Subject: Tracked cargo robot for our rental fleet

We rent field equipment to relief agencies, forest services and power-line crews. Their supplies still go the last kilometres on people's backs. We need a remotely driven, battery-powered tracked cargo robot, 2,000 a year.

It carries 300 kg: up to three of our crates, each at most 1,230 x 440 x 290 mm. Two people load them from either end, no higher than 600 mm. Empty, it may weigh 280 kg. To fit our trailers it must stay within 1.8 m long, 1.2 m wide and 1.5 m high with its antenna stowed.

With full load it does 10 km/h on the level and 20 km on a charge, in a 12-hour day of which ten hours are waiting with the satellite link on. It climbs 15 degrees steadily and 30 degrees in short stretches. On soft ground we want less than 30 kPa under it, and 180 mm of clearance. Our depot chargers are for 51.2 V nominal.

It carries our flat satellite terminal: 362 x 304 x 39 mm, 1.5 kg, four M6 threads at 240 x 160 mm. One person must be able to tip it up by at least 50 degrees. People beside the robot need emergency stops to ISO 13850. Electrical housings must meet IP65.

Renters aren't gentle. They drive into stumps at full power, seldom clean anything, and run batteries flat; one person must then be able to free it for towing.

We aim at a works cost of 12,000 dollars, without the terminal. The maker is a sheet and tube welding shop with a small machine room. It cuts no gears, and its deburring tumbler takes pieces up to about 300 mm.

# The design

**What the ground asks of it**

I size for 610 kg: 300 kg of cargo and about 310 kg of robot, which is already more than the brief allows. On 30 degrees, gravity alone asks 610 x 9.81 x 0.5 / 2 = 1,496 N of each track. At the belt's 155 mm working radius that is 232 N m a side; on 15 degrees it is 120 N m. With soil and belt drag I estimate 44 N m on the level at speed, 145 N m on 15 degrees, 271 N m on 30 degrees, and 163 to 215 N m in a pivot turn. These still need testing.

Ground pressure sets the belts. They lie flat over 974 mm between the end wheels' axes. At 115 mm wide, 5,984 N / (2 x 0.974 x 0.115 m²) gives 26.7 kPa. A 100 mm belt would give 30.7 kPa and miss the limit.

**Crates above the tracks, machinery between them**

Crates between the tracks would seem to lower the load. At the full 1.2 m width the inner track beams would stand 770 mm apart, and one crate flat beside one on its side takes 730 mm. Battery and drives would then have to lie underneath anyway, so the deck would hardly drop. I put a closed hull between the tracks and a basket across the top. The deck comes to 540 mm.

Three crates on edge take 3 x 290 = 870 mm, so the basket is 892 mm wide between its posts. At 752 mm it would hold two, and the third would lie on top of them at about 830 mm, 230 mm above the loading limit.

The basket lies on two 25 x 40 x 2 mm rails. Two cross bearers, 1,080 mm apart, carry them on four posts at the hull's ends. Half the cargo, spread along one rail, gives 1,472 N x 1.08 m / 8 = 199 N m, or about 81 MPa. Doubled for jolts, that is well inside S355's 355 MPa, but fatigue beside the welds is still to be calculated. Both ends have drop gates held by 12 mm sliding pins, so nobody lifts a crate over the side.

**Getting power down to the sprocket without losing the belly**

A motor and reducer on the sprocket's axis would be simplest. That axis is 168 mm above the ground and the reducer's radius is 82 mm, so the reducers would hang at 86 mm, and the motors little higher. I raise the drive unit to 359 mm and bring power down by roller chain. What then hangs low stays beside the tracks: two chain cases, each 49 mm wide, the drive shafts' inner ends and the wheels' brackets.

The chain also serves the cost aim. A catalogue spur reducer of 7.5:1, a 13-tooth pinion and a 45-tooth wheel give 25.96:1 with no gear cut in the shop and no special final drive.

- **Torque:** 8 N m x 25.96 x 0.92 = 191 N m rated and 17 x 25.96 x 0.92 = 406 N m peak. This covers 15 degrees steadily and 30 degrees briefly.
- **Speed:** 4,500 rpm / 25.96 = 173 rpm, or 10.1 km/h.
- **Reducer:** 17 x 7.5 = 128 N m at its output, against 140 N m rated. Its shaft and bearings must still be checked for the chain's pull.
- **Chain:** 406 N m / 0.091 m = 4.5 kN, a quarter of what an 08B-1 chain breaks at; its fatigue and its wear in mud aren't worked out yet.
- **Parking:** the 16 N m spring brake holds 16 x 25.96 = 415 N m, against 232 N m on 30 degrees.

Reducer, motor and brake are 312 mm long together, and the hull is 494 mm wide inside. Two units can't lie end to end, so one is turned half round and the motors lie side by side. Both units are the same.

**Stumps and mud**

Each chain case has a 40 x 6 mm S355 skid rolled round under the wheel, a 6 mm wall on the track's side and a 3 mm removable cover. Both tracks' peak pull on one stump is 2 x 406 / 0.155 = 5.2 kN. I estimate about 300 MPa in the case then, so the margin is thin. At 10 km/h, though, the robot's 2.35 kJ would take 0.45 m to stop at that force, so the case bends: a guard ahead of each case has to be worked out. The track's front leaves it only 48 mm to stop in, so the guard and the frame behind it must be checked for 2.35 kJ / 0.048 m = 49 kN. The case is open on top and has a drain at its lowest point; it holds no oil. The chain is oiled through a small hatch behind the front bumper.

The road wheels have no suspension. At 10 km/h I accept the rougher ride for fewer pieces. Wheels are pairs of discs and rims that straddle the belt's drive lugs, with open ribs between them for mud to leave. The idler slides 35 mm forward, so that the endless belt passes over its rim, and 10 mm back for tension.

**Made by sawing, cutting and welding**

At 2,000 a year, frame, basket and arch are sawn tube, and most plates are laser cut. Neither needs a die. Quantity justifies tools elsewhere: 108 cleats a robot make 216,000 a year from a progressive die, and wheel discs are blanked in one stroke. The belt needs a mould, as rubber round aramid plies with its lugs cured on. Track sprockets are laser-cut 15 mm plate. The chain case's walls and covers, like the sheets of hull and chassis sides, are too long for the tumbler, so a router breaks their edges. Bearing threads are cut after the frame is welded, so that distortion doesn't put the shaft's bearings out of line.

**A day's energy in a dry hull**

Driving takes about 1.9 kW for two hours and waiting 70 W for ten: 3.8 + 0.7 = 4.5 kWh. Sixteen 3.2 V, 100 Ah lithium iron phosphate cells give 51.2 V and 5.1 kWh, and suit the depot chargers. Age or cold that takes over 12% of this ends the day early, so the pack's size must be checked for both. The controllers draw 90 A each at most, behind a 200 A fuse.

Lids close on foam that is squeezed from 10 to 7 mm, with weld nuts as stops. Wall fittings sit on O-rings, but the arch's cables enter the equipment box through plain grommets, which must give way to sealed glands. Fans blow the hull's own air over the motors. At cruising the skin sheds an estimated 290 W at some 15 K over the air outside; the heat of a steady 15-degree climb has yet to be calculated.

**Antenna, camera and loose cables**

An arch of 40 mm tube carries the equipment box, with the terminal's tray hinged on top. A notched stay holds the tray every 15 degrees up to 60. Two cables rise inside the arch posts, where branches can't catch them. The terminal's lead makes a loop beside the box for the tilt.

**Building it and opening it again**

Frame and hull are welded in a jig and coated. Wheels, shafts, electronics plate, drives and chains follow, then tracks and battery. The basket goes on last, complete with arch and gates. Four M10 bolts and four plugs free it again. That is also the only way to lift out the battery, which is charged in place. Pinion hoods and chain case covers come off without moving the basket. For towing, two handles in the rear wall release the brakes by cable and turn to lock.

**Check against the brief**

- **Payload 300 kg:** rails calculated, but for fatigue; the whole load path is to be tested.
- **Crates:** met; 892 mm between the posts for 870, and 1,300 mm between the gates for 1,230.
- **Loading height:** met; all three crates stand on edge on the deck at 540 mm, limit 600. The basket's sides reach 237 mm above it, past the middle of a 440 mm crate.
- **Empty mass 280 kg:** missed. My estimate is 310 kg, of which the chain cases are 6 kg. At least 30 kg must come out, and also what the guards add. Aluminium in the same sections would take about 24 kg off the 37 kg basket, but a jolt's 2 x 81 = 162 MPa would bend its rails beside the welds, where 6082 keeps about 125 MPa. With heavier rails it saves less, which isn't enough alone; its cost, and where the rest comes from, have to be worked out first.
- **Size:** met; 1,624 of 1,800 mm from camera hood to rear hinges, 1,140 of 1,200 mm over the arch, 1,321 of 1,500 mm high. The raised antenna reaches about 1.58 m.
- **Speed, slopes, 20 km and the 12-hour day:** calculated, to be tested. A pivot turn on heavy soil can take 215 N m, over the rated 191, so the motors' heating in turns must be worked out, as must grip and tipping on 30 degrees.
- **Ground pressure:** met as a mean, 26.7 of 30 kPa with an even load; the peaks under the wheels are higher and to be tested.
- **Clearance 180 mm:** met under the hull at 205 mm, missed beside the tracks, where the chain cases leave 57 mm, the wheels' brackets 118 mm and the drive shafts' inner ends 145 mm. Lifting the cases takes a sprocket axis 123 mm higher; the belts would then lie flat over only 660 mm, at 39 kPa, and the road wheels' brackets would still hang too low. Is 180 mm over the middle 410 mm enough for the buyer?
- **Chargers:** met, 51.2 V nominal.
- **Terminal:** met, 60 degrees of tilt against 50.
- **Emergency stops:** one on each side of the basket and one in the arch box's rear wall. Without the right one, people on that side would have to reach over the basket. It is wired in series with the left one, by a cable under the basket's floor. ISO 13850 is to be assessed; the box's button faces the cargo, hidden from people ahead, and may have to move.
- **IP65, stump impact and towing release:** to be tested; the equipment box needs its sealed glands first, and without the guards, a stump at full speed bends the cases. A branch that takes the full drive force will bend the arch. It unbolts, but that is no cure: it needs stronger posts and braces, or a deflector.
- **Works cost:** not costed; a priced parts list must be set against the 12,000 dollars. Sawn tube, catalogue drives, rigid road wheels and laser-cut sprockets serve it.

The model that follows has neither the guards, the sealed glands, the stronger arch nor the lighter build yet. The guards, the glands, the mass, the arch, the open sums and the buyer's answer on clearance hold up its release.

design.py (build123d, millimetres) builds the pieces and their assembly, and ends with product, the parts list, where each made piece names the folder of its shop programs. Its other words: bodies: what moves as one, the first standing still; joins: how the copies of a body hold; joints: a tree, each at 0 in the pose drawn; stops: copies that meet at the end of a range; loops: pins that close a linkage; couples: gears, screws, belts and cables; rolls: how it runs on the floor; cables: drawn only; order: each copy with the way it comes from, and how far; show: about six seconds of the product at work; along: threaded on before the wire is fixed; bends: pressed aside as the other moves; carries: the load of its use; yearly: how many are made in a year; spec: the ratings, loads, sizes and flows of such a product; drives: what moves each axis; tools: tool points with their payload. Part 1 of 5:

FILE: design.py
"""Tracked cargo ground robot: 300 kg payload, two chain-driven tracks, mesh basket, antenna arch. The front is -y, the robot's left is +x."""
import math

from build123d import *


# ---- Stock: tube sections as (width, height, wall), and the outside corner radius where it matters
FRAME_TUBE = (25, 25, 2)
RAIL_TUBE = (25, 40, 2)
BEAM_TUBE = (30, 30, 3)
GUIDE_TUBE = (30, 60, 4, 8)  # EN 10219
BASKET_TUBE = (25, 25, 1.5)
FLOOR_TUBE = (25, 20, 2)
ARCH_TUBE = (40, 40, 2)
BRACE_TUBE = (40, 30, 2)
TUBE_CORNER = 1.5  # outside corner radius, in walls
CLEAR = {3: 3.4, 4: 4.5, 5: 5.5, 6: 6.6, 8: 9, 10: 11, 12: 13}  # clearance holes
WIDE_CLEAR = 12  # for M10 between two weldments
CRUSH_D, CRUSH_HOLE = 17.2, 17.5  # sleeves that keep a bolt from crushing a tube
COARSE = {3: 0.5, 4: 0.7, 5: 0.8, 6: 1, 8: 1.25, 10: 1.5, 12: 1.75, 16: 2}  # pitches
LEAD_IN, COVER_R = 1, 4
WELD_NUT = (12, 7)  # round, M6: diameter, height
STUD_L, STUD_HOLE = 12, 7  # M5 weld studs, and the holes that clear their flanges

# ---- Tracks
TRACK_X, BELT_W, BELT_T = 412, 115, 10
END_R, ROAD_R = 150, 136.5  # treads of the end wheels and the road wheels
TEETH = 18  # of the track sprocket; each straight run has as many cleats
TRACK_PITCH = math.pi * (2 * END_R + BELT_T) / TEETH
WHEELBASE = TEETH * TRACK_PITCH
DRIVE_LUG_W, DRIVE_LUG_L, DRIVE_LUG_H = 24, 30, 20  # a lug moulded inside the belt behind each cleat takes the sprocket's teeth and guides the rims
DRIVE_LUG_FLANK, DRIVE_LUG_TIP_W, DRIVE_LUG_R = 25, 18, 6
DRIVE_LUG_SLOPE = math.tan(math.radians(DRIVE_LUG_FLANK))
CLEAT_W, CLEAT_H, CLEAT_T = 40, 8, 2
CLEAT_HOLES = (94, 18)
BACKING = (14, 34, 2)  # plates under the nuts clamp the belt's plies to the cleat
DRIVE_Y, ROAD_YS = -462, (-148, 188)
IDLER_Y = DRIVE_Y + WHEELBASE
END_Z, ROAD_Z = CLEAT_H + BELT_T + END_R, CLEAT_H + BELT_T + ROAD_R

# ---- Wheels
RIM_W, RIM_T, RIM_AT = 20, 4, 24  # 2 to the drive lugs, 6 to the backing plates
DISC_T, DISC_AT, WELD_GAP = 2.5, 31, 0.2
SPOKES, SPOKE_W, WINDOW_R = 6, 28, (50, 116)
SPROCKET_T, SPROCKET_SPOKE_W, SPROCKET_WINDOW_R = 15, 16, (40, 110)
POCKET_PLAY, POCKET_KNEE, POCKET_DEPTH, POCKET_FLOOR, POCKET_R = 0.3, 5.5, 25, 16.6, 5  # the lug bears above the knee, and its tip swings free below
RIB_L, RIB_T, RIB_UNDER = 50, 2, 10  # radial ribs tie the discs against side load, and let mud through to the spoke windows and past the hub
RIB_W = 2 * DISC_AT - DISC_T
HALF_RIB_W = (RIB_W - SPROCKET_T) / 2
HUB_D, HUB_SEAT_D, HUB_BORE, HUB_L = 65, 62, 46, 86
BEARING_BORE, BEARING_OD, BEARING_W, BEARING_RACE = 25, 52, 15, 33.6  # 6205-2RS
BEARING_GAP = 54
FORK_GAP = 130  # the hangers are welded on a gauge 0.3 longer, and the axle bolts draw them in
SPACER_D, SPACER_BORE = 32, 25.3
SPACER_L = (FORK_GAP - BEARING_GAP) / 2 - BEARING_W
END_THREAD, END_CORE = 26, 32  # depths in the shafts' ends
AXLE_D, AXLE_FLATS, AXLE_STUB, AXLE_PLAY = 24.98, 21, 7, 0.4  # g6 in the bearings; the flatted ends stand in the hangers
AXLE_L = FORK_GAP + 2 * AXLE_STUB
DRIVE_HUB_D, DRIVE_HUB_L, HUB_SCREW_AT = 50, 105, 43  # with its spacers it is 2.4 short of the bearings, for the fork's welding tolerance
SHAFT_PROUD, END_PLATE = 2, (32, 10.5, 6)  # the end plates seat on the shaft, so that their bolts put no thrust on the bearings
# DIN 6885 A: width, height, length, depth in the shaft
SPROCKET_KEY, BIG_KEY, PINION_KEY, SMALL_KEY = (8, 7, 100, 4), (8, 7, 70, 4), (6, 6, 25, 3.5), (6, 6, 20, 3.5)
UCF_A, UCF_E, UCF_G, UCF_W, UCF_HUB, UCF_I, UCF_Z = 95, 70, 14, 68, 27, 16, 35.8  # UCF205
UCF_B, UCF_OUTER_W, UCF_RIM = 34.1, 17, 33.7

# ---- Frame
FRONT, REAR = -650, 700
MID_Y = (FRONT + REAR) / 2
FRAME_X, FRAME_Z, BUMPER_ARM_L = 332.5, 347.5, 310  # centre lines of the bumpers' arms
FRAME_TOP, FRAME_LOW = FRAME_Z + FRAME_TUBE[1] / 2, FRAME_Z - FRAME_TUBE[1] / 2
FRAME_IN = FRAME_X - FRAME_TUBE[0] / 2
BEAM_AT, BEAM_Z, BEAM_Y = 75, 220, (-397, 565)  # BEAM_AT: to each side of the track's middle
BEAM_LOW, BEAM_TOP = BEAM_Z - BEAM_TUBE[1] / 2, BEAM_Z + BEAM_TUBE[1] / 2
REAR_TIE_Y, REAR_TIE_BAR = 324, (12, 40)  # between road wheel and idler, in line with a bearer and a bulkhead
TIE_YS = (-296, 20)
BEARER_YS, BULKHEAD_YS = (-200, TIE_YS[1], REAR_TIE_Y, 480), (TIE_YS[1], REAR_TIE_Y)
HANGER_W, HANGER_R, HANGER_T, HANGER_MOUTH = 64, 28, 8, 3
PLATE_T, PLATE_SIDE, PLATE_TAIL = 10, 100, 130
DIAGONAL_BAR, DIAGONAL_ANGLE, DIAGONAL_FROM = (6, 18), 50, 30
DECK_W, DECK_T, DECK_Z = 70, 4, 353
HATCH, HATCH_SEAM, HATCH_Y, HATCH_SCREWS, OIL_HOLE = (60, 76, 3), 1, -512, 60, 36  # two leaves, which keep each other from turning
TOW_EYE, TOW_HOLE, TOW_T, TOW_Z = (70, 65), 32, 8, 285  # in line with the hull's sides
PLUG_HEAD, PLUG_DEPTH = 3, 10

# ---- Track tensioners
GUIDE_Y, GUIDE_L, CAP_BAR = 323, 100, (30, 16)
GUIDE_Z = BEAM_LOW - GUIDE_TUBE[1] / 2
ARM_T, ARM_H, ARM_L, ARM_R, ARM_EDGE = 20, 50, 153, 26, 2.5  # the chamfer clears the guide's inside corners
TENSION = (-35, 10)  # forward until the drive lugs pass over the idler's rim, which takes 32; back to tension the belt and to follow its 0.5 % of set
STOP_Y, JACK_L, ARM_NECK = 411, 70, 39  # the screw's head meets its lock nut as the arm meets its stop

# ---- Chain drive, ISO 606 08B-1
CHAIN_PITCH, CHAIN_LINKS, CHAIN_C, CHAIN_RISE, CHAIN_X = 12.7, 76, 291.3, 41, 295
ROLLER_D, CHAIN_INNER, CHAIN_W, CHAIN_H, TOOTH_W = 8.51, 7.75, 14.5, 11.8, 7.2
PINION_N, WHEEL_N = 13, 45
PINION_R, CHAIN_WHEEL_R = (CHAIN_PITCH / 2 / math.sin(math.pi / n) for n in (PINION_N, WHEEL_N))
CHAIN_SPLAY = math.asin((PINION_R - CHAIN_WHEEL_R) / CHAIN_C)
PINION_Y = DRIVE_Y + CHAIN_C * math.cos(math.radians(CHAIN_RISE))
PINION_Z = END_Z + CHAIN_C * math.sin(math.radians(CHAIN_RISE))
PINION_HUB, PINION_L, PINION_BORE = 37, 28, 20
CARRIER_D, CARRIER_L, CARRIER_FLANGE, CARRIER_SPIGOT, CARRIER_PCD = 45, 80, (94, 12), 58, 76
CARRIER_PILOT = CARRIER_SPIGOT - 0.1
CARRIER_X = TRACK_X - FORK_GAP / 2 - PLATE_T - UCF_Z  # it bears on the inner flange bearing
CARRIER_FACE = CARRIER_X - CHAIN_X + TOOTH_W / 2
SHAFT_X = (CARRIER_X - CARRIER_L, 2 * TRACK_X - CARRIER_X + SHAFT_PROUD)
CHAIN_SET = (-1, 10)  # the drive unit shifts in slots: in to join the chain, out to take up 2 % of wear
CHAIN_JACK_L, JACK_BLOCK_L, JACK_BLOCK_AT = 60, 22, (3, -66)  # a screw from below lifts the reducer's nose along the slots

# ---- Chain cases: a skid between a wall and a cover shuts in each chain's lower half, from ahead of the wheel to the first hull bearer
SKID_BAR, SKID_R, SKID_KNEE_R = (6, 40), 108, 20  # radii of the bar's centre line
SKID_NOSE, SKID_RAMP, SKID_LAP = 15, 35, 20  # degrees under the shaft's level, degrees of rise, and its foot's length under the bearer
CASE_WALL_T, CASE_COVER_T, CASE_CORNER_R = 6, 3, 12
CASE_X = TRACK_X - BEAM_AT - BEAM_TUBE[0] / 2 - CASE_WALL_T  # the wall's inner face; its outer face lies on the inner track beam
CASE_MOUTH, CASE_THROAT, CASE_TAIL = (-60, 75), 52, 230  # from the shaft; the flange bearing passes through the mouth
CASE_DRAIN = (60, 11)  # at the cover's lowest point, where the chain pushes out mud and water
CASE_STAY_BAR, CASE_STAY_L = (30, 10), 80  # it ties the wall to the lower edge of the bearing plate
CASE_POST_D, CASE_SPIGOT, CASE_STUD, CASE_NECK = 14, (8, 4), (8, 14), (7.2, 2)  # diameter, length; the neck is the blank behind the rolled thread
# the first post is the skid's round nose, and leaves the narrowest gap to the chain, so that what gets past it goes right through
CASE_POSTS = [Vector(-SKID_R - 2, CASE_POST_D / 2).rotate(Axis.Z, SKID_NOSE), Vector(135, -20), Vector(110, 50)]

# ---- Hull
HULL_X, HULL_Y, HULL_TOP, BOW = 250, (-435, 620), 452, 100
HULL_T, HULL_SIDE_T = 2, 3
HULL_MID, HULL_L = sum(HULL_Y) / 2, HULL_Y[1] - HULL_Y[0]
HULL_IN, HULL_FLOOR = HULL_X - HULL_SIDE_T, BEAM_TOP + HULL_T
RIM_BAR = (30, 3)
LID_L, LID_T, LID_AT = 523, 2.5, 264
MIDDLE_BAR = (2 * (LID_AT + RIM_BAR[0]) - LID_L, RIM_BAR[1])  # under both lids
NUT_EDGE, GASKET_EDGE = 9, 17  # from a cover's edge: its screws stand outside the gasket
GASKET_T, GASKET_SET = 10, WELD_NUT[1]  # closed-cell EPDM foam: free, and with the cover down on its nuts
PANEL_Z, PANEL_HOLE, PANEL_STUDS = 405, 40, 62  # fittings in the rear wall
STOP_LEAD_X, VENT_X, ISOLATOR_X, SOCKET_X, REAR_CAMERA_X = 180, -180, 85, -85, 0
PLUG_XS, PLUG_Z, PLUG_L, PLUG_IN = (-120, -180, 120), 415, 55, 4.5  # M12 plugs of arch, lamp and front stop button in the front wall
WALL_PLAY = 0.4  # of a threaded fitting in its hole
GLAND_LEAD, TWIN_AT = 6, 3.8  # the leads that pass through glands; two share the left stop station's, each so far from its middle

# ---- Chassis sides: each is one folded sheet that stands on the inner track beam, and closes over the chain to the hull
FLANK_T, FLANK_TOP, FLANK_INSET = 2, 410, 10
FLANK_X = FRAME_X + FRAME_TUBE[0] / 2 + FLANK_T
FLANK_W, FLANK_H, FLANK_L = FLANK_X - HULL_X, FLANK_TOP - BEAM_TOP, HULL_L + 10
BULKHEAD_WINDOW, BULKHEAD_CORNER = (115, 45), 8
PINION_HATCH, PINION_HATCH_Y = (65, 140), -238  # pinion, chain joint and reducer bolts are reached from above
PINION_HOOD, PINION_HOOD_X, PINION_HOOD_SCREWS = (76, 184), 299, 162

# ---- Emergency stops, at hand height and clear of the tracks: one on each side of the basket, one in the box's rear wall
STATION, STATION_BASE, STATION_WALL, STATION_ENTRY, STATION_SCREWS = (68, 53), 27, 2.5, 9, (40, 54)
STATION_X, STATION_Y, STATION_Z, STATION_PLATE = 465, 540, 710, (76, 4)
BUTTON_D, BUTTON_COLLAR, BUTTON_NECK, BUTTON_DEPTH = 22, (29.5, 11), 13, 47

# O-rings in the faces of what passes through a wall: bore, cord. Like the foam, they are drawn unsqueezed
O_RINGS = {"Reducer": (150, 3), "Camera": (60, 2), "Panel": (42, 2), "Button": (22, 1.5), "Gland": (20, 1.5), "Socket": (16, 1), "Small": (12, 1)}

# ---- Drive unit
REDUCER_RATIO, REDUCER_C, REDUCER_L, REDUCER_R, REDUCER_PCD, REDUCER_PILOT = 7.5, 85, 74, (82, 72), 115, 70
GEAR_ROOM, REDUCER_NOSE, MOTOR_PILOT = (-48, -20), 22, 60
MOTOR_D, MOTOR_L, MOTOR_FLANGE, MOTOR_PCD, MOTOR_SHAFT, SHAFT_END = 110, 190, (142, 10), 126, 19, 24
STATOR, MOTOR_SHIELD = (100, 61, 120), 16
BRAKE_D, BRAKE_L, BRAKE_PCD, BRAKE_DISC, BRAKE_HUB = 128, 48.4, 112, (100, 9), (34, 20)
MOTOR_NM, MOTOR_PEAK_NM, MOTOR_RPM, EFFICIENCY = 8, 17, 4500, 0.92  # the peak is what the controller's 150 A give; rated torque holds to 3600 rpm
RATIO = REDUCER_RATIO * WHEEL_N / PINION_N
FAN, FAN_BORE, FAN_HUB, FAN_SCREWS, FAN_AT = (80, 80, 25), 76, 33, 71.5, (5, 54)  # a fan on each reducer's back blows the hull's air over the motor
FAN_PLATE, FAN_FOOT, FOOT_SCREWS = (88, 3), 36, (24, 50)

# ---- Hand release of the brakes, for towing: a lever on each brake, pulled by a cable from the rear wall
YOKE_R, YOKE_W, YOKE_T, YOKE_Z, LEVER_L, LEVER_LEAN = 70, 12, 3, 40, 132, 40
RELEASE_X, RELEASE_Z, RELEASE_BODY, RELEASE_PULL = 185, 285, 60, 20
ANCHOR_X, ANCHOR, ADJUSTER_L, ADJUSTER_OUT = 150, (24, 6), 30, 23
LEVER_Z = PINION_Z - LEVER_L * math.cos(math.radians(LEVER_LEAN))

# ---- Battery and electronics
CELL, CELL_ROW, CELL_POLES, POLE_D, POLE_H = (160, 50, 115), 8, 112, 16, 4
CELL_X, PACK_Y, PACK_T, MAT_T = (CELL_POLES + CELL[1]) / 2, 357.5, 1.5, 3
END_PAD_T, END_PAD_SET = 6, 4  # foam that presses each row together and keeps it off the steel
PACK_ROOM, PACK_LIP, PACK_FLANGE = (326, CELL_ROW * CELL[1] + 2 * END_PAD_SET), 30, 24
CELL_Z = HULL_FLOOR + PACK_T + MAT_T
CELL_TOP = CELL_Z + CELL[2]
POLE_Z = CELL_TOP + POLE_H
BUSBAR_W, BUSBAR_T, CABLE_LUG = 20, 2, (16, 22)
STRAP_W, STRAP_H, STRAP_T, STRAP_SCREWS = 36, 22, 2, 442  # channels, which also carry the leads over the cells
PAD_W, PAD_T, PAD_SET = 24, 12, 9.5
SHIELD_T, LUG_HOLE = 1.5, 16  # the insulating cover over the busbars
STRAP_Z = CELL_TOP + PAD_SET + SHIELD_T
PACK_FOOT, PACK_FEET, FOOT_HOLE_AT = (30, 4), 260, 18  # angles on four floor studs: the pack lifts out through the rear hatch
PACK_PLATE, PACK_PLATE_Y, PACK_PLATE_Z, PACK_WINDOW = (2 * CELL_X - STRAP_W, 270, 3), 370, STRAP_Z + 8, (86, 84, -42)
CONNECTOR, CONNECTOR_NOSE, CONNECTOR_Y, CONNECTOR_POLES, CONNECTOR_HOLES = (55, 79, 25), 30, 444, 28.6, 44
TIE, TIE_AT, TIE_Z, TIE_HOLE = (4.8, 1.3), 120, 14, 6
CLINCH_HOLE, COLLAR_HOLE = 8.75, 12.5
CHASSIS, CHASSIS_STUDS = (430, 244, 8), ((-150, -106), (150, -106), (-108, 106), (108, 106))
CHASSIS_Z, FOOT_T = HULL_FLOOR + CHASSIS[2], 5
# units on the electronics plate: middles, size, screw holes
CONTROLLER = ((165, 10), (-165, 10)), (90, 160, 50), ((-35, -88), (35, -88), (-35, 88), (35, 88))
CONVERTER = ((62, -50),), (74, 74, 32), ((-44, 0), (44, 0))
MANAGER = ((-62, 50),), (70, 84, 24), ((-42, 0), (42, 0))
FUSE = ((0, 255),), (84, 30, 24), ((-49, 0), (49, 0))  # on the pack
FUSE_BLOCK = ((14, 55),), (30, 84, 24), ((0, -49), (0, 49))
CONTACTOR = ((70, 50),), (54, 54, 58), ((0, -34), (0, 34))
STUD_H = 10  # power terminals
BOARD, BOARD_AT, BOARD_HOLES, STANDOFF_H = (116, 80, 1.6), (-54, -45), (106, 70), 10
# sockets on the vehicle board: middle, ways, pitch; only plugs that may change places are alike
SOCKETS = {"supply": ((-38, 31), 2, 3.96), "left brake": ((-8, 31), 2, 3), "right brake": ((7, 31), 2, 3), "contactor": ((22, 31), 2, 2.5), "lamp": ((37, 31), 4, 2.5),
           "front stop": ((51, 14), 4, 3), "rear stop": ((51, -6), 4, 3), "left fan": ((-50, 2), 2, 2), "right fan": ((-50, -7), 2, 2),
           "arch": ((-34, -33), 6, 2.5), "rear camera": ((-14, -33), 5, 2.5), "left bus": ((2, -33), 3, 2.5), "right bus": ((18, -33), 3, 2.5), "battery bus": ((34, -33), 3, 2.5)}

# ---- Basket
BASKET_X, SILL_Z, TOP_Z = 457.5, 522.5, 764.5  # centre lines; three crates stand on edge between the posts
TUBE = BASKET_TUBE[0]
SILL_LOW, SILL_TOP = SILL_Z - TUBE / 2, SILL_Z + TUBE / 2
SIDE_X, GATE_GAP = BASKET_X + 1, 2  # the gates close between the catches
END_AT = (REAR - FRONT - TUBE) / 2  # end rails, from the middle
CORNER_AT = END_AT - TUBE - GATE_GAP
GATE_Z = SILL_Z + TUBE + GATE_GAP
FLOOR_PITCH, RAIL_X, RAIL_Y = 220, 335, (-485, 690)
RAIL_Z, RAIL_LOW = SILL_LOW - RAIL_TUBE[1] / 2, SILL_LOW - RAIL_TUBE[1]
# two cross bearers between the rails are bolted onto four posts on the hull's end walls
MOUNT_X, MOUNT_YS, POST_CAP_T, POST_DRAIN_Z = 220, (HULL_Y[1] + TUBE / 2, HULL_Y[0] - TUBE / 2), 10, 10
POST_L = RAIL_LOW - POST_CAP_T - FRAME_TOP
WIRE, FLOOR_WIRES, MESH, WIRE_SINK = 3, (6, 4), 60, 0.5  # the floor's thick wires span the floor tubes
DECK = SILL_LOW + FLOOR_TUBE[1] + sum(FLOOR_WIRES) - WIRE_SINK
LUG_T, LUG_R, ARCH_TAB = 4, 13, (34, 20)
HINGE_X, HINGE_OUT, HINGE_Z, HINGE_GAP = 272, 16, 495, 34
# each hinge bolt clamps a sleeve between the fixed lugs, and the moving lugs turn on the sleeve
HINGE_SLEEVE, PIVOT_SLEEVE, SLEEVE_WALL, SLEEVE_PLAY, HINGE_PLAY = 12, 10, 1.5, 0.5, 1
# gate catches: a bolt slides through a block of tube on the corner post into the gate's stile, and a long R-clip on a cord keeps it there
CATCH_TUBE, CATCH_H, CATCH_Z, CATCH_OVER = (30, 50, 3), 46, 743, 10
LATCH_Z, PIN_D, PIN_HOLE, PIN_L, PIN_OUT = 732, 12, 12.5, 50, 20
PIN_NECK, PIN_KNOB = (15, 6), (20, 4)  # diameter, length
ROLL_PIN, ROLL_WALL, ROLL_SLOT = (3, 20), 0.6, 0.4  # ISO 8752: it keeps the drawn bolt in its block
CLIP_D, CLIP_HOLE, CLIP_TIP, CLIP_DROP, CLIP_EYE, CLIP_WAIST, CLIP_OUT = 3, 3.5, 16, 50, 5, 5, 35
ROLL_AT, CLIP_AT = CATCH_TUBE[2] + PIN_OUT + ROLL_PIN[0] / 2, CATCH_TUBE[2] + CLIP_D  # from the bolt's shoulder
GATE_STOP, GATE_STOP_Z = (14, 30), 695  # pads that stop each gate with its pin holes in line
LOOP, LOOP_D, LOOP_R = (110, 20), 8, 12  # they bear 1.3 kN, enough for a net or cover; ratchet straps hook under the sills

# ---- Arch
ARCH_Y, ARCH_X, ARCH_LOW, ARCH_TOP, ARCH_CUT = -604, 550, 490, 1240, 73  # centre lines
ARCH = ARCH_TUBE[0]
BRACE_Y, BRACE_Z, BRACE_ANGLE = -340, 517, 33
BRACE_X = ARCH_X + (ARCH - BRACE_TUBE[1]) / 2
STUB_L = 108
STUB_X = BRACE_X - (BRACE_TUBE[1] + STUB_L) / 2
BRACE_L = (BRACE_Y - ARCH_Y - ARCH / 2) / math.sin(math.radians(BRACE_ANGLE))
CABLE_HOLE, CABLE_IN_X, CABLE_OUT_X, DRAIN = 20, 120, 110, 6
LAMP, LAMP_AT, BRACKET = (68, 45), (-312, -540, 430), (30, 4, 75)

# ---- Equipment box and antenna tray
BOX, BOX_Y, SHEET, COVER_T = (360, 300, 100), -700, 1.5, 2
BOX_TOP = ARCH_TOP + ARCH / 2
BOX_Z, BOX_FRONT = BOX_TOP - BOX[2], BOX_Y - BOX[1] / 2
COVER_Z = BOX_TOP + SHEET + GASKET_SET
FEED_Y, FEED_ZS = -810, (1236, 1302)  # the terminal's lead leaves the box and enters the tray on the left
BOX_BACK_X, BOX_BACK_Z = 100, 1192  # link aerial and vent in the rear wall
CAMERA, CAMERA_Z, CAMERA_SCREWS = (76, 72, 18), 1203, 34
HOOD_W, HOOD_H, HOOD_CUT, HOOD_DEPTH, HOOD_Z = 112, 90, 22, (45, 16), 1166
MODEM, MODEM_AT, MODEM_SCREWS = (80, 56, 24), (-721, 1210), 28
ROUTER = ((30, -700),), (140, 100, 34), ((-80, -33), (80, -33), (-80, 33), (80, 33))
TRAY, TRAY_Z, TRAY_T = (374, 314, 42), 1279, 2
TERMINAL, TERMINAL_SCREWS = (362, 304, 39), (240, 160)
PIVOT_X, PIVOT_Y, PIVOT_Z, EAR_T, EAR_R, EAR_GAP = 142, -872, 1273, 3, 10, 16
STAY, STAY_Y, STAY_Z, KNOB_Z, STAY_BOSS, TILT = (24, 150, 3), -797, 1305, 1241, (16, 8), 60
STAY_SLOT, NOTCH_DEPTH, NOTCH_STEP = 6.4, 4, 15  # at every 15 degrees of tilt a notch drops over the hand screw

# ---- Cargo
CRATE, DEEP_CRATE, BOARD_T = (415, 1210, 205), (410, 1210, 262), 18
BATTEN, BATTEN_YS = (65, 14), (-350, 140, 400)
CRATE_BAND, CORNER_IRON, CRATE_NAIL = (15, 1), (50, 2), (9, 1.5)

# ---- Fasteners by thread: across flats or head diameter, height
HEX_HEAD = {6: (10, 4), 8: (13, 5.3), 10: (16, 6.4), 12: (18, 7.5), 16: (24, 10)}
CAP_HEAD = {3: (5.5, 3), 4: (7, 4), 6: (10, 6), 8: (13, 8)}
BUTTON_HEAD = {4: (7.6, 2.2), 5: (9.5, 2.75), 6: (10.5, 3.3)}
LOCK_NUT = {6: (5.2, 7), 8: (6.8, 9.2), 10: (8.4, 11.4)}  # hexagon, overall
FLANGE_NUT = {5: (8, 11.8), 8: (13, 17.9)}
WASHER = {5: (5.3, 10, 1), 6: (6.4, 12, 1.6), 10: (10.5, 30, 2.5), 12: (13, 35, 5)}

X, Y, Z = Vector(1, 0, 0), Vector(0, 1, 0), Vector(0, 0, 1)
UP, DOWN = (Align.CENTER, Align.CENTER, Align.MIN), (Align.CENTER, Align.CENTER, Align.MAX)
BOTH = (1, -1)  # left and right; rear and front
CUT = Mode.SUBTRACT


# ================================================================ Shared features
def facing(point, way, across=None):
    """A place whose z points along way and whose x points along across."""
    return Plane(point, across or (Y if abs(way.X) > 0.9 else X), way).location


def turned(*corners):
    """Revolves a half section, given as (radius, z), about z."""
    with BuildSketch(Plane.XZ) as half:
        Polygon(*corners, align=None)
    revolve(half.sketch, Axis.Z)


def rod(d, low, high, at=((0, 0),), mode=Mode.ADD):
    """Round bosses or holes along z."""
    with Locations(*[(x, y, low) for x, y in at]):
        Cylinder(d / 2, high - low, align=UP, mode=mode)


def cross_hole(d, point, way, depth):
    with Locations(facing(point, way)):
        Cylinder(d / 2, depth, align=UP, mode=CUT)


def circle_of(pcd, count, start=0, centre=0):
    return [(centre + pcd / 2 * math.cos(a), pcd / 2 * math.sin(a)) for a in (math.radians(start + 360 * k / count) for k in range(count))]


def corners_of(length, width):
    return [(a * length / 2, b * width / 2) for a in BOTH for b in BOTH]


def tube_corner(wall, radius=None):
    return radius or TUBE_CORNER * wall


def tube(section, length, start=0, end=0):
    """Box tube or flat bar along z, about its middle. A positive mitre makes the +x side the longer."""
    w, h, *wall = section
    with BuildPart() as stock:
        with BuildSketch():
            if wall:
                RectangleRounded(w, h, tube_corner(*wall))
                RectangleRounded(w - 2 * wall[0], h - 2 * wall[0], tube_corner(*wall) - wall[0], mode=CUT)
            else:
                Rectangle(w, h)
        extrude(amount=length / 2 + w, both=True)
        for way, mitre in ((-1, start), (1, end)):
            split(bisect_by=Plane((0, 0, way * length / 2), z_dir=(math.tan(math.radians(mitre)), 0, -way)))
    return stock.part


def ring(outside, bore, low, high):
    with BuildPart() as part:
        rod(outside, low, high)
        rod(bore, low, high, mode=CUT)
    return part.part


def folded(corners, t):
    """Section of a bent sheet: its outside runs anticlockwise through the corners; the inside radius is t."""
    points = [Vector(*p) for p in corners]
    normals = [Z.cross(b - a).normalized() for a, b in zip(points, points[1:])]
    inner = [p + (m + n) * (t / (1 + m.dot(n))) for p, m, n in zip(points, normals[:1] + normals, normals + normals[-1:])]
    with BuildSketch() as section:
        Polygon(*points, *inner[::-1], align=None)
        for k in range(1, len(points) - 1):
            radii = (2 * t, t) if normals[k - 1].cross(normals[k]).Z > 0 else (t, 2 * t)
            for corner, radius in zip((points[k], inner[k]), radii):
                fillet(section.vertices().sort_by_distance(corner)[0], radius)
    return section.sketch


def channel(width, height, t):
    return folded([(-width / 2, height), (-width / 2, 0), (width / 2, 0), (width / 2, height)], t)


def pan(size, t):
    """An open box folded from one sheet, with relieved corners that close edge to edge for welding."""
    length, width, height = size
    with BuildPart() as part:
        for plane, across, along in ((Plane.XZ, length, width), (Plane.YZ, width, length)):
            extrude(plane * channel(across, height, t), along / 2 - 2.5 * t, both=True)
            with BuildSketch(plane):
                with Locations(*[(s * (across - t) / 2, height) for s in BOTH]):
                    Rectangle(t, height - 2.5 * t, align=(Align.CENTER, Align.MAX))
            extrude(amount=along / 2 - t - WELD_GAP, both=True)
    return part.part


def lug(corners, radius, hole, t):
    """A flat eye about the origin whose body reaches through the corners."""
    with BuildPart() as part:
        with BuildSketch() as outline:
            with BuildLine():
                Polyline((radius, 0), *corners, (-radius, 0))
                ThreePointArc((-radius, 0), (0, -math.copysign(radius, corners[0][1])), (radius, 0))
            make_face()
            fillet([v for v in outline.vertices() if abs(v.Y) > radius], t / 2)
            Circle(hole / 2, mode=CUT)
        extrude(amount=t / 2, both=True)
    return part.part


def keyseat(shaft, key, at):
    """A closed keyseat on the +x side of a shaft along z."""
    with BuildSketch(Plane((shaft / 2 - key[3], 0, at), Z, X)) as seat:
        SlotOverall(key[2], key[0])
    extrude(seat.sketch, key[1], mode=CUT)


def o_ring_groove(name, way=1):
    """In a face at z = 0; it squeezes the cord by a fifth."""
    bore, cord = O_RINGS[name]
    add(ring(bore + 2.6 * cord, bore, *sorted((0, way * 0.8 * cord))), mode=CUT)


def keyway_top(bore, key):
    return bore / 2 + key[1] - key[3] + 0.3


def keyway(bore, key, length):
    Box(keyway_top(bore, key), key[0], 2 * length, align=(Align.MIN, Align.CENTER, Align.CENTER), mode=CUT)


# ================================================================ Frame
def make_bumper():
    return tube(FRAME_TUBE, 2 * FRAME_X, 45, 45)


def make_bumper_arm():
    return tube(FRAME_TUBE, BUMPER_ARM_L, 0, 45)


def make_frame_cross_tube():
    return tube(FRAME_TUBE, 2 * FRAME_IN)


def make_frame_post():
    with BuildPart() as post:
        add(tube(FRAME_TUBE, POST_L))
        cross_hole(DRAIN, (0, 0, POST_DRAIN_Z - POST_L / 2), X, TUBE)
    return post.part


def make_post_cap():
    with BuildPart() as cap:
        Box(TUBE, POST_CAP_T, TUBE)
        cross_hole(10, (0, -POST_CAP_T / 2, 0), Y, POST_CAP_T)  # M10
    return cap.part


def chassis_side(hand):
    """It lies on its top, with the fold along y and the flat side rising at x = 0; hand is 1 for the left one."""
    t, end, relief = FLANK_T, FLANK_L / 2, 2.5 * FLANK_T
    lip, knee = FLANK_TOP - FRAME_TOP, FLANK_TOP - FRAME_LOW
    near, far = sorted(hand * (y + e * FLANK_INSET - HULL_MID) for e, y in zip(BOTH, BEAM_Y))
    with BuildPart() as side:
        extrude(Plane.XZ * folded([(0, knee), (0, 0), (FLANK_W, 0)], t), end - relief, both=True)
        with BuildSketch(Plane.YZ):
            Polygon((-end, relief), (end, relief), (end, knee), (far, FLANK_H), (near, FLANK_H), (-end, knee), align=None)
        extrude(amount=t)
        extrude(Plane.YZ.offset(relief) * channel(FLANK_L, lip, t), FLANK_W - relief, dir=X)  # the ends are folded down onto the cross tubes
        with BuildSketch(Plane.YZ.offset(t + WELD_GAP)):
            with Locations(*[(e * (end - t / 2), lip) for e in BOTH]):
                Rectangle(t, lip - relief, align=(Align.CENTER, Align.MAX))
        extrude(amount=relief)
        with BuildSketch():
            with Locations((FLANK_W, hand * (PINION_HATCH_Y - HULL_MID))):
                RectangleRounded(2 * PINION_HATCH[0], PINION_HATCH[1], 2 * COVER_R)
                with Locations(*[(HULL_X - PINION_HOOD_X, e * PINION_HOOD_SCREWS / 2) for e in BOTH]):
                    Circle(CLEAR[6] / 2)
        extrude(amount=t, mode=CUT)
    return side.part


def make_left_chassis_side():
    return chassis_side(1)


def make_right_chassis_side():
    return chassis_side(-1)


def make_bulkhead():
    with BuildPart() as bulkhead:
        with BuildSketch() as outline:
            Rectangle(FLANK_W - FLANK_T, FLANK_H - FLANK_T)
            chamfer(outline.vertices(), BULKHEAD_CORNER)
            SlotOverall(*BULKHEAD_WINDOW, rotation=90, mode=CUT)
        extrude(amount=FLANK_T / 2, both=True)
    return bulkhead.part


def make_track_beam():
    return tube(BEAM_TUBE, BEAM_Y[1] - BEAM_Y[0])


def make_beam_tie():
    return tube(BEAM_TUBE, 2 * BEAM_AT - BEAM_TUBE[0])


def make_rear_tie():
    return tube(REAR_TIE_BAR, 2 * BEAM_AT - BEAM_TUBE[0])


def make_hull_bearer():
    return tube(BEAM_TUBE, 2 * (TRACK_X - BEAM_AT) - BEAM_TUBE[0])


NOSE = (FRONT + TUBE, HULL_Y[0] - TUBE)  # the bay between the bumper and the first cross tube
NOSE_L, NOSE_MID = NOSE[1] - NOSE[0], sum(NOSE) / 2


def make_bumper_diagonal():
    return tube(DIAGONAL_BAR, NOSE_L / math.cos(math.radians(DIAGONAL_ANGLE)), -DIAGONAL_ANGLE, DIAGONAL_ANGLE)


def make_chain_guard():
    with BuildPart() as guard:
        Box(DECK_W, NOSE_L, DECK_T, align=UP)
        rod(OIL_HOLE, 0, DECK_T, [(0, HATCH_Y - NOSE_MID)], CUT)  # the chain is oiled through here
        rod(4, 0, DECK_T, [(0, HATCH_Y - NOSE_MID + s * HATCH_SCREWS / 2) for s in BOTH], CUT)
    return guard.part


def make_chain_hatch():  # one leaf, about the middle of the pair
    with BuildPart() as hatch:
        with BuildSketch():
            with Locations((0, (HATCH[1] + HATCH_SEAM) / 4)):
                RectangleRounded(HATCH[0], (HATCH[1] - HATCH_SEAM) / 2, HATCH[2] / 2)
        extrude(amount=HATCH[2])
        rod(CLEAR[4], 0, HATCH[2], [(0, HATCH_SCREWS / 2)], CUT)
    return hatch.part


def straight_lug(width, reach, hole, t):
    return lug([(width / 2, reach), (-width / 2, reach)], width / 2, hole, t)


def make_wheel_hanger():  # the axle goes up the slot by its flats and bears on the slot's end
    slot = AXLE_FLATS + AXLE_PLAY
    with BuildPart() as hanger:
        add(lug([(s * HANGER_W / 2, BEAM_LOW - ROAD_Z) for s in BOTH], HANGER_R, CLEAR[12], HANGER_T))
        with BuildSketch():
            Circle(AXLE_D / 2)
            Rectangle(slot, AXLE_D + 1, mode=Mode.INTERSECT)
            Rectangle(slot, 2 * HANGER_R, align=(Align.CENTER, Align.MAX))
        extrude(amount=HANGER_T, both=True, mode=CUT)
        fillet(hanger.edges().filter_by(Axis.Z).group_by(Axis.Y)[0], HANGER_MOUTH)
    return hanger.part


def make_tow_eye():
    return straight_lug(TOW_EYE[0], TOW_EYE[1] - TOW_EYE[0] / 2, TOW_HOLE, TOW_T)


def make_bearing_plate():
    half, top = PLATE_SIDE / 2, BEAM_LOW - END_Z
    with BuildPart() as plate:
        with BuildSketch() as outline:
            Polygon((-half, -half), (half, -half), (PLATE_TAIL, top - 15), (PLATE_TAIL, top), (half, top), (half, half), (-half, half), align=None)
            fillet(outline.vertices().group_by(Axis.X)[0], 10)
            fillet(outline.vertices().sort_by_distance((half, top))[0], 2)
            Circle(21, mode=CUT)
        extrude(amount=PLATE_T / 2, both=True)
        rod(10, -PLATE_T, PLATE_T, corners_of(UCF_E, UCF_E), CUT)  # M10 for the UCF205
    return plate.part


def make_tension_guide():
    with BuildPart() as guide:
        add(tube(GUIDE_TUBE, GUIDE_L))
        cross_hole(CLEAR[6], (0, 0, STOP_Y - GUIDE_Y - GUIDE_L / 2), Y, GUIDE_TUBE[1])  # stop screw
    return guide.part


def make_guide_cap():
    with BuildPart() as cap:
        Box(*CAP_BAR, GUIDE_TUBE[1] - GUIDE_TUBE[2])
        cross_hole(16, (0, -CAP_BAR[1] / 2, 0), Y, CAP_BAR[1])  # M16
    return cap.part


ARM_LOW = GUIDE_Z - END_Z - ARM_H / 2


def arm_outline():
    high, shoe = ARM_LOW + ARM_H, BEAM_LOW - END_Z - 0.3  # the head slides under the beam and carries the weight
    neck = GUIDE_Y + GUIDE_L + ARM_NECK - IDLER_Y
    with BuildSketch() as outline:
        Polygon((-ARM_L, ARM_LOW), (neck, ARM_LOW), (neck / 2, -ARM_R), (ARM_R, -ARM_R), (ARM_R, shoe), (neck + 10, shoe), (neck, high), (-ARM_L, high), align=None)
        fillet(outline.vertices().sort_by_distance((ARM_R, -ARM_R))[0], ARM_R)
        fillet(outline.vertices().group_by(Axis.X)[1], ARM_T / 2)
        fillet(outline.vertices().group_by(Axis.X)[0], 2 * ARM_EDGE)
    return outline.sketch


def arm_notch():  # for the stop screw
    with BuildSketch() as notch:
        with Locations((STOP_Y - IDLER_Y - sum(TENSION) / 2, ARM_LOW)):
            Rectangle(TENSION[1] - TENSION[0] + 6, 20)
    return notch.sketch


def make_tension_arm():
    with BuildPart() as arm:
        extrude(arm_outline(), ARM_T / 2, both=True)
        chamfer(arm.edges().filter_by(Plane.XY), ARM_EDGE)
        extrude(arm_notch(), ARM_T, both=True, mode=CUT)
        Cylinder(BEARING_BORE / 2, ARM_T, mode=CUT)  # for the axle's end
    return arm.part


def tube_plug(section):
    w, h, wall = section
    with BuildPart() as plug:
        with BuildSketch():
            RectangleRounded(w, h, TUBE_CORNER * wall)
        extrude(amount=PLUG_HEAD)
        chamfer(plug.edges().group_by(Axis.Z)[-1], 1)
        with BuildSketch():
            RectangleRounded(w - 2 * wall, h - 2 * wall, wall)
            Rectangle(w - 2 * wall - 4, h - 2 * wall - 4, mode=CUT)
        extrude(amount=-PLUG_DEPTH)
    return plug.part


def make_beam_plug():
    return tube_plug(BEAM_TUBE)


def make_rail_plug():
    return tube_plug(RAIL_TUBE)


# ================================================================ Hull
HULL_LINE = [(HULL_Y[0], HULL_TOP), (HULL_Y[0], BEAM_TOP + BOW), (HULL_Y[0] + BOW, BEAM_TOP), (HULL_Y[1], BEAM_TOP), (HULL_Y[1], HULL_TOP)]
PANEL_XS = (ISOLATOR_X, SOCKET_X, REAR_CAMERA_X)
LID_SCREWS = [(i * (HULL_X - NUT_EDGE) / 3, j * (LID_L / 2 - NUT_EDGE) / 3) for i in (-3, -1, 1, 3) for j in (-3, -1, 1, 3) if 3 in (abs(i), abs(j))]


def make_hull_tub():
    with BuildPart() as tub:
        extrude(Plane.YZ * folded(HULL_LINE, HULL_T), HULL_IN, both=True)
        for x in PLUG_XS:
            cross_hole(16 + WALL_PLAY, (x, HULL_Y[0], PLUG_Z), Y, HULL_T)
        for x, d in [(STOP_LEAD_X, 16 + WALL_PLAY), (VENT_X, 20 + WALL_PLAY), *[(x, PANEL_HOLE) for x in PANEL_XS]]:
            cross_hole(d, (x, HULL_Y[1], PANEL_Z), -Y, HULL_T)
        for s in BOTH:
            cross_hole(16 + WALL_PLAY, (s * RELEASE_X, HULL_Y[1], RELEASE_Z), -Y, HULL_T)
    return tub.part


def make_hull_side():  # at every setting, all five slots lie inside the reducer's O-ring
    shift = CHAIN_SET[1] - CHAIN_SET[0]
    with BuildPart() as side:
        with BuildSketch():
            Polygon(*HULL_LINE, align=None)
            with Locations(Vector(PINION_Y, PINION_Z) + X.rotate(Axis.Z, CHAIN_RISE) * sum(CHAIN_SET) / 2):
                SlotCenterToCenter(shift, REDUCER_PILOT + 0.6, CHAIN_RISE, mode=CUT)
                with Locations(*circle_of(REDUCER_PCD, 4, 45)):
                    SlotCenterToCenter(shift, CLEAR[10], CHAIN_RISE, mode=CUT)
        extrude(amount=HULL_SIDE_T / 2, both=True)
    return side.part


def make_jack_block():
    with BuildPart() as block:
        Box(*CAP_BAR, JACK_BLOCK_L)
        cross_hole(8, (0, -CAP_BAR[1] / 2, 0), Y, CAP_BAR[1])  # M8
    return block.part


def make_long_rim_bar():
    return tube(RIM_BAR, HULL_L)


def make_cross_rim_bar():
    return tube(RIM_BAR, 2 * (HULL_X - RIM_BAR[0]))


def make_middle_rim_bar():
    return tube(MIDDLE_BAR, 2 * (HULL_X - RIM_BAR[0]))


def cover(size, t, holes, d):
    """A flat cover with its screw holes."""
    with BuildPart() as part:
        with BuildSketch():
            RectangleRounded(*size, COVER_R)
            with Locations(*holes):
                Circle(d / 2, mode=CUT)
        extrude(amount=t)
    return part.part


def flat_frame(size, edge, t):
    """A flat frame under a cover, from so far inside its edge to the opening."""
    with BuildPart() as part:
        with BuildSketch():
            RectangleRounded(*[side - 2 * edge for side in size], COVER_R)
            RectangleRounded(*[side - 2 * RIM_BAR[0] for side in size], COVER_R, mode=CUT)
        extrude(amount=t)
    return part.part


def make_hull_lid():
    return cover((2 * HULL_X, LID_L), LID_T, LID_SCREWS, CLEAR[6] + 1)


def make_lid_gasket():
    return flat_frame((2 * HULL_X, LID_L), GASKET_EDGE, GASKET_T)


# ================================================================ Wheels
def spoke_windows(inner, outer, spoke):
    with BuildSketch() as windows:
        Circle(outer)
        Circle(inner, mode=CUT)
        with PolarLocations(outer / 2, SPOKES):
            Rectangle(outer + spoke, spoke, mode=CUT)
        fillet(windows.vertices(), 8)
    return windows.sketch


def wheel_disc(tread, hub, spoked):
    with BuildPart() as disc:
        with BuildSketch():
            Circle(tread - RIM_T - WELD_GAP / 2)
            Circle((hub + WELD_GAP) / 2, mode=CUT)
            if spoked:
                add(spoke_windows(*WINDOW_R, SPOKE_W), mode=CUT)
        extrude(amount=DISC_T / 2, both=True)
    return disc.part


def make_road_wheel_disc():
    return wheel_disc(ROAD_R, HUB_SEAT_D, False)


def make_idler_disc():
    return wheel_disc(END_R, HUB_SEAT_D, True)


def make_drive_wheel_disc():
    return wheel_disc(END_R, DRIVE_HUB_D, True)


def make_road_wheel_rim():
    return ring(2 * ROAD_R, 2 * (ROAD_R - RIM_T), -RIM_W / 2, RIM_W / 2)


def make_end_wheel_rim():
    return ring(2 * END_R, 2 * (END_R - RIM_T), -RIM_W / 2, RIM_W / 2)


def rib(width):
    with BuildPart() as part:
        with BuildSketch():
            RectangleRounded(RIB_L, width, RIB_T / 2)
        extrude(amount=RIB_T / 2, both=True)
    return part.part


def make_wheel_rib():
    return rib(RIB_W)


def make_sprocket_rib():
    return rib(HALF_RIB_W)


def make_track_sprocket():
    mouth = DRIVE_LUG_L / 2 + POCKET_PLAY
    flank = [(END_R, mouth), (END_R - POCKET_KNEE, mouth - POCKET_KNEE * DRIVE_LUG_SLOPE), (END_R - POCKET_DEPTH, POCKET_FLOOR / 2)]
    with BuildPart() as sprocket:
        with BuildSketch() as outline:
            Circle(END_R - 1)
            with PolarLocations(0, TEETH, 90):
                Polygon(*flank, *[(r, -side) for r, side in flank[::-1]], align=None, mode=CUT)
            floors, _, tips = outline.vertices().group_by(SortBy.DISTANCE, tol_digits=2)
            fillet(floors, POCKET_R)
            fillet(tips, 1.5)
            Circle((DRIVE_HUB_D + WELD_GAP) / 2, mode=CUT)
            add(spoke_windows(*SPROCKET_WINDOW_R, SPROCKET_SPOKE_W), mode=CUT)
        extrude(amount=SPROCKET_T / 2, both=True)
    return sprocket.part


HUB_SEAT = BEARING_OD - 0.04  # P7, bored after welding
HUB_SHOULDER, DISC_SHOULDER = BEARING_GAP / 2 - 0.1, DISC_AT - DISC_T / 2

def make_wheel_hub():
    end, c = HUB_L / 2, LEAD_IN
    half = [(HUB_D / 2, DISC_SHOULDER), (HUB_SEAT_D / 2, DISC_SHOULDER), (HUB_SEAT_D / 2, end - c), (HUB_SEAT_D / 2 - c, end),
            (HUB_SEAT / 2 + c, end), (HUB_SEAT / 2, end - c), (HUB_SEAT / 2, HUB_SHOULDER), (HUB_BORE / 2, HUB_SHOULDER)]
    with BuildPart() as hub:
        turned(*half, *[(r, -z) for r, z in half[::-1]])
    return hub.part


def sleeve(outside, bore, length, edge):
    with BuildPart() as part:
        add(ring(outside, bore, -length / 2, length / 2))
        chamfer(part.edges().filter_by(GeomType.CIRCLE), edge)
    return part.part


def make_bearing_spacer():
    return sleeve(SPACER_D, SPACER_BORE, BEARING_GAP, LEAD_IN / 2)


def make_axle_spacer():
    return sleeve(SPACER_D, SPACER_BORE, SPACER_L, LEAD_IN / 2)


def tapped_end(thread, core, z, way):
    """A blind thread in a shaft's end, with its deeper core hole."""
    cross_hole(thread, (0, 0, z), way, END_THREAD)
    cross_hole(core, (0, 0, z), way, END_CORE)


def make_wheel_axle():
    with BuildPart() as axle:
        Cylinder(AXLE_D / 2, AXLE_L)
        chamfer(axle.edges().filter_by(GeomType.CIRCLE), LEAD_IN)
        for s in BOTH:
            tapped_end(12, 10.2, s * AXLE_L / 2, Z * -s)
        with Locations(*[(x, 0, z) for x, z in corners_of(AXLE_FLATS + AXLE_D, AXLE_L)]):
            Box(AXLE_D, AXLE_D, 2 * (AXLE_STUB + AXLE_PLAY), mode=CUT)
    return axle.part


SHAFT_L = SHAFT_X[1] - SHAFT_X[0]
SHAFT_KEYS = {BIG_KEY: CARRIER_L / 2, SPROCKET_KEY: TRACK_X - SHAFT_X[0]}  # from the inner end


def make_drive_shaft():
    with BuildPart() as shaft:
        Cylinder(AXLE_D / 2, SHAFT_L, align=UP)
        chamfer(shaft.edges().filter_by(GeomType.CIRCLE), LEAD_IN)
        for key, at in SHAFT_KEYS.items():
            keyseat(BEARING_BORE, key, at)
        tapped_end(10, 8.5, 0, Z)
        tapped_end(10, 8.5, SHAFT_L, -Z)
    return shaft.part


def make_shaft_end_plate():
    return ring(*END_PLATE[:2], 0, END_PLATE[2])


def make_drive_hub():
    with BuildPart() as hub:
        add(sleeve(DRIVE_HUB_D, BEARING_BORE, DRIVE_HUB_L, LEAD_IN))
        keyway(BEARING_BORE, SPROCKET_KEY, DRIVE_HUB_L)
        for s in BOTH:
            cross_hole(8, (0, 0, s * HUB_SCREW_AT), X, DRIVE_HUB_D)  # set screws on the key
    return hub.part


def make_chain_wheel_hub():
    with BuildPart() as hub:
        rod(CARRIER_D, 0, CARRIER_L)
        rod(CARRIER_PILOT, 0, CARRIER_FACE)
        rod(CARRIER_FLANGE[0], CARRIER_FACE, CARRIER_FACE + CARRIER_FLANGE[1])
        rod(BEARING_BORE, 0, CARRIER_L, mode=CUT)
        ends = hub.edges().filter_by(GeomType.CIRCLE).group_by(Axis.Z)
        chamfer([*ends[0], ends[-1].sort_by(SortBy.RADIUS)[-1]], LEAD_IN)
        rod(8, 0, CARRIER_L, circle_of(CARRIER_PCD, 6, 30), CUT)
        keyway(BEARING_BORE, BIG_KEY, CARRIER_L)
    return hub.part


def make_bearing_inner_ring():
    return ring(BEARING_RACE, BEARING_BORE, 0, BEARING_W)


def make_bearing_outer_ring():
    with BuildPart() as outer:
        rod(BEARING_OD, 0, BEARING_W)
        chamfer(outer.edges().filter_by(GeomType.CIRCLE), 0.3)
        rod(BEARING_RACE + 0.4, 0, BEARING_W, mode=CUT)
    return outer.part


def make_flange_bearing_housing():
    with BuildPart() as housing:
        with BuildSketch():
            RectangleRounded(UCF_A, UCF_A, (UCF_A - UCF_E) / 2)
        extrude(amount=UCF_G)
        fillet(housing.edges().group_by(Axis.Z)[-1], 1.5)
        with Locations((0, 0, UCF_G)):
            Cone(UCF_W / 2 - 0.5, 0.46 * UCF_W, UCF_HUB - UCF_G, align=UP)
        with Locations(facing((0, 0, (UCF_G + UCF_HUB) / 2 + 1), -Y, -Z)):  # grease nipple
            Cylinder(3.5, UCF_W / 2 + 4, align=UP)
            Cylinder(2.2, UCF_W / 2 + 8, align=UP)
        with Locations((0, 0, UCF_I)):
            Sphere(BEARING_OD / 2 + 0.05, mode=CUT)  # the insert swivels in this seat
        Box(BEARING_OD + 0.1, UCF_OUTER_W + 0.6, UCF_I, align=UP, mode=CUT)  # and goes in here, turned on edge
        Cylinder(0.42 * UCF_A, 0.7 * UCF_G, mode=CUT)
        rod(12, 0, UCF_G, corners_of(UCF_E, UCF_E), CUT)
    return housing.part


def make_flange_bearing_outer_ring():
    with BuildPart() as outer:
        Sphere(BEARING_OD / 2)
        Cylinder(BEARING_OD, UCF_OUTER_W, mode=Mode.INTERSECT)
        Cylinder(UCF_RIM / 2 + 0.05, UCF_OUTER_W, mode=CUT)
        with Locations(*[(0, 0, s * UCF_OUTER_W / 2) for s in BOTH]):
            Cylinder(0.2 * UCF_RIM + 0.3 * BEARING_OD, 2.4, mode=CUT)  # the seals lie a little deep
    return Pos(0, 0, UCF_I) * outer.part


def make_flange_bearing_inner_ring():
    with BuildPart() as inner:
        rod(UCF_RIM, 0, UCF_B)
        chamfer(inner.edges().filter_by(GeomType.CIRCLE), 0.6)
        rod(BEARING_BORE, 0, UCF_B, mode=CUT)
        for turn in (-100, 20):  # two grub screws lock it to the shaft
            side = Pos(0, 0, UCF_B - 5) * Rot(0, 0, turn) * Pos(UCF_RIM / 2, 0, 0) * Rot(0, 90, 0)
            with Locations(side):
                Cylinder(3, 1.6, mode=CUT)
            with BuildSketch(Plane(side)):
                RegularPolygon(1.5, 6, major_radius=False)
            extrude(amount=-3, mode=CUT)
    return Pos(0, 0, UCF_Z - UCF_B) * inner.part


# ================================================================ Tracks
def belt_place(pitches):
    """The place so many pitches along the belt's inner face, from over the sprocket's axis; z points outward."""
    run, along = divmod(pitches, 1.5 * TEETH)
    place = Pos(0, min(along, TEETH) * TRACK_PITCH, 0) * Rot(-max(along - TEETH, 0) * 360 / TEETH, 0, 0) * Pos(0, 0, END_R)
    return Pos(0, WHEELBASE, 0) * Rot(180, 0, 0) * place if run % 2 else place


def track_stations(shift=0):
    """Where each cleat sits, or the places so far along the belt from there."""
    return [belt_place(k + shift / TRACK_PITCH) for k in range(3 * TEETH)]


def drive_lug():
    """Its root lies on z = 0 and runs on into the belt; the sides narrow toward the tip, to lead the rims in."""
    with BuildPart() as lug_body:
        for plane, root, tip, mode in ((Plane.YZ, DRIVE_LUG_L, DRIVE_LUG_L - 2 * DRIVE_LUG_H * DRIVE_LUG_SLOPE, Mode.ADD), (Plane.XZ, DRIVE_LUG_W, DRIVE_LUG_TIP_W, Mode.INTERSECT)):
            half = [(tip / 2, -DRIVE_LUG_H), (root / 2 + (root - tip) / 2 * BELT_T / 2 / DRIVE_LUG_H, BELT_T / 2)]
            with BuildSketch(plane):
                Polygon(*half, *[(-u, z) for u, z in half[::-1]], align=None)
            extrude(amount=DRIVE_LUG_L, both=True, mode=mode)
        fillet(lug_body.edges().filter_by(Axis.X).group_by(Axis.Z)[0], DRIVE_LUG_R)
    return lug_body.part


def moulded_belt():
    with BuildPart() as belt:
        with BuildSketch(Plane.YZ):
            with Locations((WHEELBASE / 2, 0)):
                SlotCenterToCenter(WHEELBASE, 2 * (END_R + BELT_T))
                SlotCenterToCenter(WHEELBASE, 2 * END_R, mode=CUT)
        extrude(amount=BELT_W / 2, both=True)
        one_lug = drive_lug()
        with Locations(*track_stations()):
            add(one_lug)
    return belt.part


def make_track_belt():  # cured endless in rubber of 80 Shore A, round four aramid plies from edge to edge; it is named by its rubber
    with BuildPart() as belt:
        add(moulded_belt())
        for s in BOTH:
            with Locations(*track_stations(s * CLEAT_HOLES[1] / 2)):
                with GridLocations(CLEAT_HOLES[0], 0, 2, 1):
                    Cylinder(CLEAR[5] / 2, 3 * BELT_T, mode=CUT)
    return belt.part


def make_track_cleat():
    with BuildPart() as cleat:
        extrude(Plane.YZ * channel(CLEAT_W, CLEAT_H, CLEAT_T), BELT_W / 2, both=True)
        rod(CLEAR[5], 0, CLEAT_T, corners_of(*CLEAT_HOLES), CUT)
    return cleat.part


def make_backing_plate():
    return cover(BACKING[:2], BACKING[2], [(0, s * CLEAT_HOLES[1] / 2) for s in BOTH], CLEAR[5])


# ================================================================ Chain drive
def chain_pins():
    """The chain's pins, with the pinion at the origin and the chain wheel on +x."""
    a, pins = CHAIN_SPLAY, []
    run, wrap = CHAIN_C * math.cos(a) / CHAIN_PITCH, WHEEL_N * (0.5 - a / math.pi)
    for s in range(CHAIN_LINKS):
        if s < run:
            pins.append(Vector(math.sin(a), math.cos(a)) * PINION_R + Vector(math.cos(a), -math.sin(a)) * s * CHAIN_PITCH)
        elif s < run + wrap:
            pins.append(X * CHAIN_C + (Y * CHAIN_WHEEL_R).rotate(Axis.Z, -math.degrees(a) - (s - run) * 360 / WHEEL_N))
        elif s < 2 * run + wrap:
            pins.append(X * CHAIN_C + Vector(math.sin(a), -math.cos(a)) * CHAIN_WHEEL_R - Vector(math.cos(a), math.sin(a)) * (s - run - wrap) * CHAIN_PITCH)
        else:
            pins.append((Y * -PINION_R).rotate(Axis.Z, math.degrees(a) - (s - 2 * run - wrap) * 360 / PINION_N))
    return pins


def make_roller_chain():  # inner and outer plates as one
    pins = chain_pins()
    links = [Location((p + q) / 2, math.degrees(math.atan2(q.Y - p.Y, q.X - p.X))) for p, q in zip(pins, pins[1:] + pins[:1])]
    with BuildPart() as chain:
        with BuildSketch(Plane.XY.offset(CHAIN_INNER / 2), Plane.XY.offset(-CHAIN_W / 2)):
            with Locations(*pins):
                Circle(CHAIN_H / 2)
            with Locations(*links):
                Rectangle(CHAIN_PITCH, 0.8 * CHAIN_H)
        extrude(amount=(CHAIN_W - CHAIN_INNER) / 2)
        with Locations(*pins):
            Cylinder(ROLLER_D / 2, CHAIN_INNER)
    return chain.part


def chain_teeth(count, pitch_r):
    """A toothed disc for the chain, with a gap on +x."""
    seat = ROLLER_D / 2 + 0.1
    with BuildSketch() as gap:
        with BuildLine():
            ThreePointArc((-0.4 * seat, 0.92 * seat), (-seat, 0), (-0.4 * seat, -0.92 * seat))
            Polyline((-0.4 * seat, -0.92 * seat), (seat, -1.5 * seat), (seat, 1.5 * seat), (-0.4 * seat, 0.92 * seat))
        make_face()
    with BuildSketch() as disc:
        Circle(pitch_r + 2.5)
        with PolarLocations(pitch_r, count):
            add(gap.sketch, mode=CUT)
    return disc.sketch


def make_chain_pinion():
    with BuildPart() as pinion:
        extrude(chain_teeth(PINION_N, PINION_R), TOOTH_W / 2, both=True)
        rod(PINION_HUB, 0, PINION_L - TOOTH_W / 2)
        rod(PINION_BORE, -PINION_L, PINION_L, mode=CUT)
        keyway(PINION_BORE, PINION_KEY, PINION_L)
        for way in (X, Y):
            cross_hole(6, (0, 0, PINION_L / 2), way, PINION_HUB)
    return pinion.part


def make_chain_wheel():
    with BuildPart() as wheel:
        extrude(chain_teeth(WHEEL_N, CHAIN_WHEEL_R), TOOTH_W / 2, both=True)
        rod(CARRIER_SPIGOT, -TOOTH_W, TOOTH_W, mode=CUT)
        rod(8.5, -TOOTH_W, TOOTH_W, circle_of(CARRIER_PCD, 6, 30), CUT)
    return wheel.part


def make_pinion_hood():
    return cover(PINION_HOOD, FLANK_T, [(0, e * PINION_HOOD_SCREWS / 2) for e in BOTH], CLEAR[6] + 0.4)


def skid_runs():
    """The lengths of the skid's ramp and of its foot."""
    ramp = X.rotate(Axis.Z, SKID_RAMP)
    start, knee = ramp.cross(Z) * SKID_R, SKID_KNEE_R * math.tan(math.radians(SKID_RAMP / 2))
    slope = (BEAM_LOW - END_Z - SKID_BAR[0] / 2 - start.Y) / ramp.Y
    end = BEARER_YS[0] - BEAM_TUBE[0] / 2 + SKID_LAP - DRIVE_Y
    return slope - knee, end - (start + ramp * slope).X - knee


def make_chain_skid():  # about the drive shaft, with x to the rear and y up
    ramp_l, foot_l = skid_runs()
    with BuildPart() as skid:
        with BuildLine() as path:
            bow = CenterArc((0, 0), SKID_R, 180 + SKID_NOSE, 90 - SKID_NOSE + SKID_RAMP)
            ramp = PolarLine(bow @ 1, ramp_l, SKID_RAMP)
            knee = JernArc(ramp @ 1, ramp % 1, SKID_KNEE_R, -SKID_RAMP)
            PolarLine(knee @ 1, foot_l, 0)
        with BuildSketch(Plane(bow @ 0, bow @ 0, bow % 0)):
            Rectangle(*SKID_BAR)
        sweep(path=path.wire())
    return skid.part
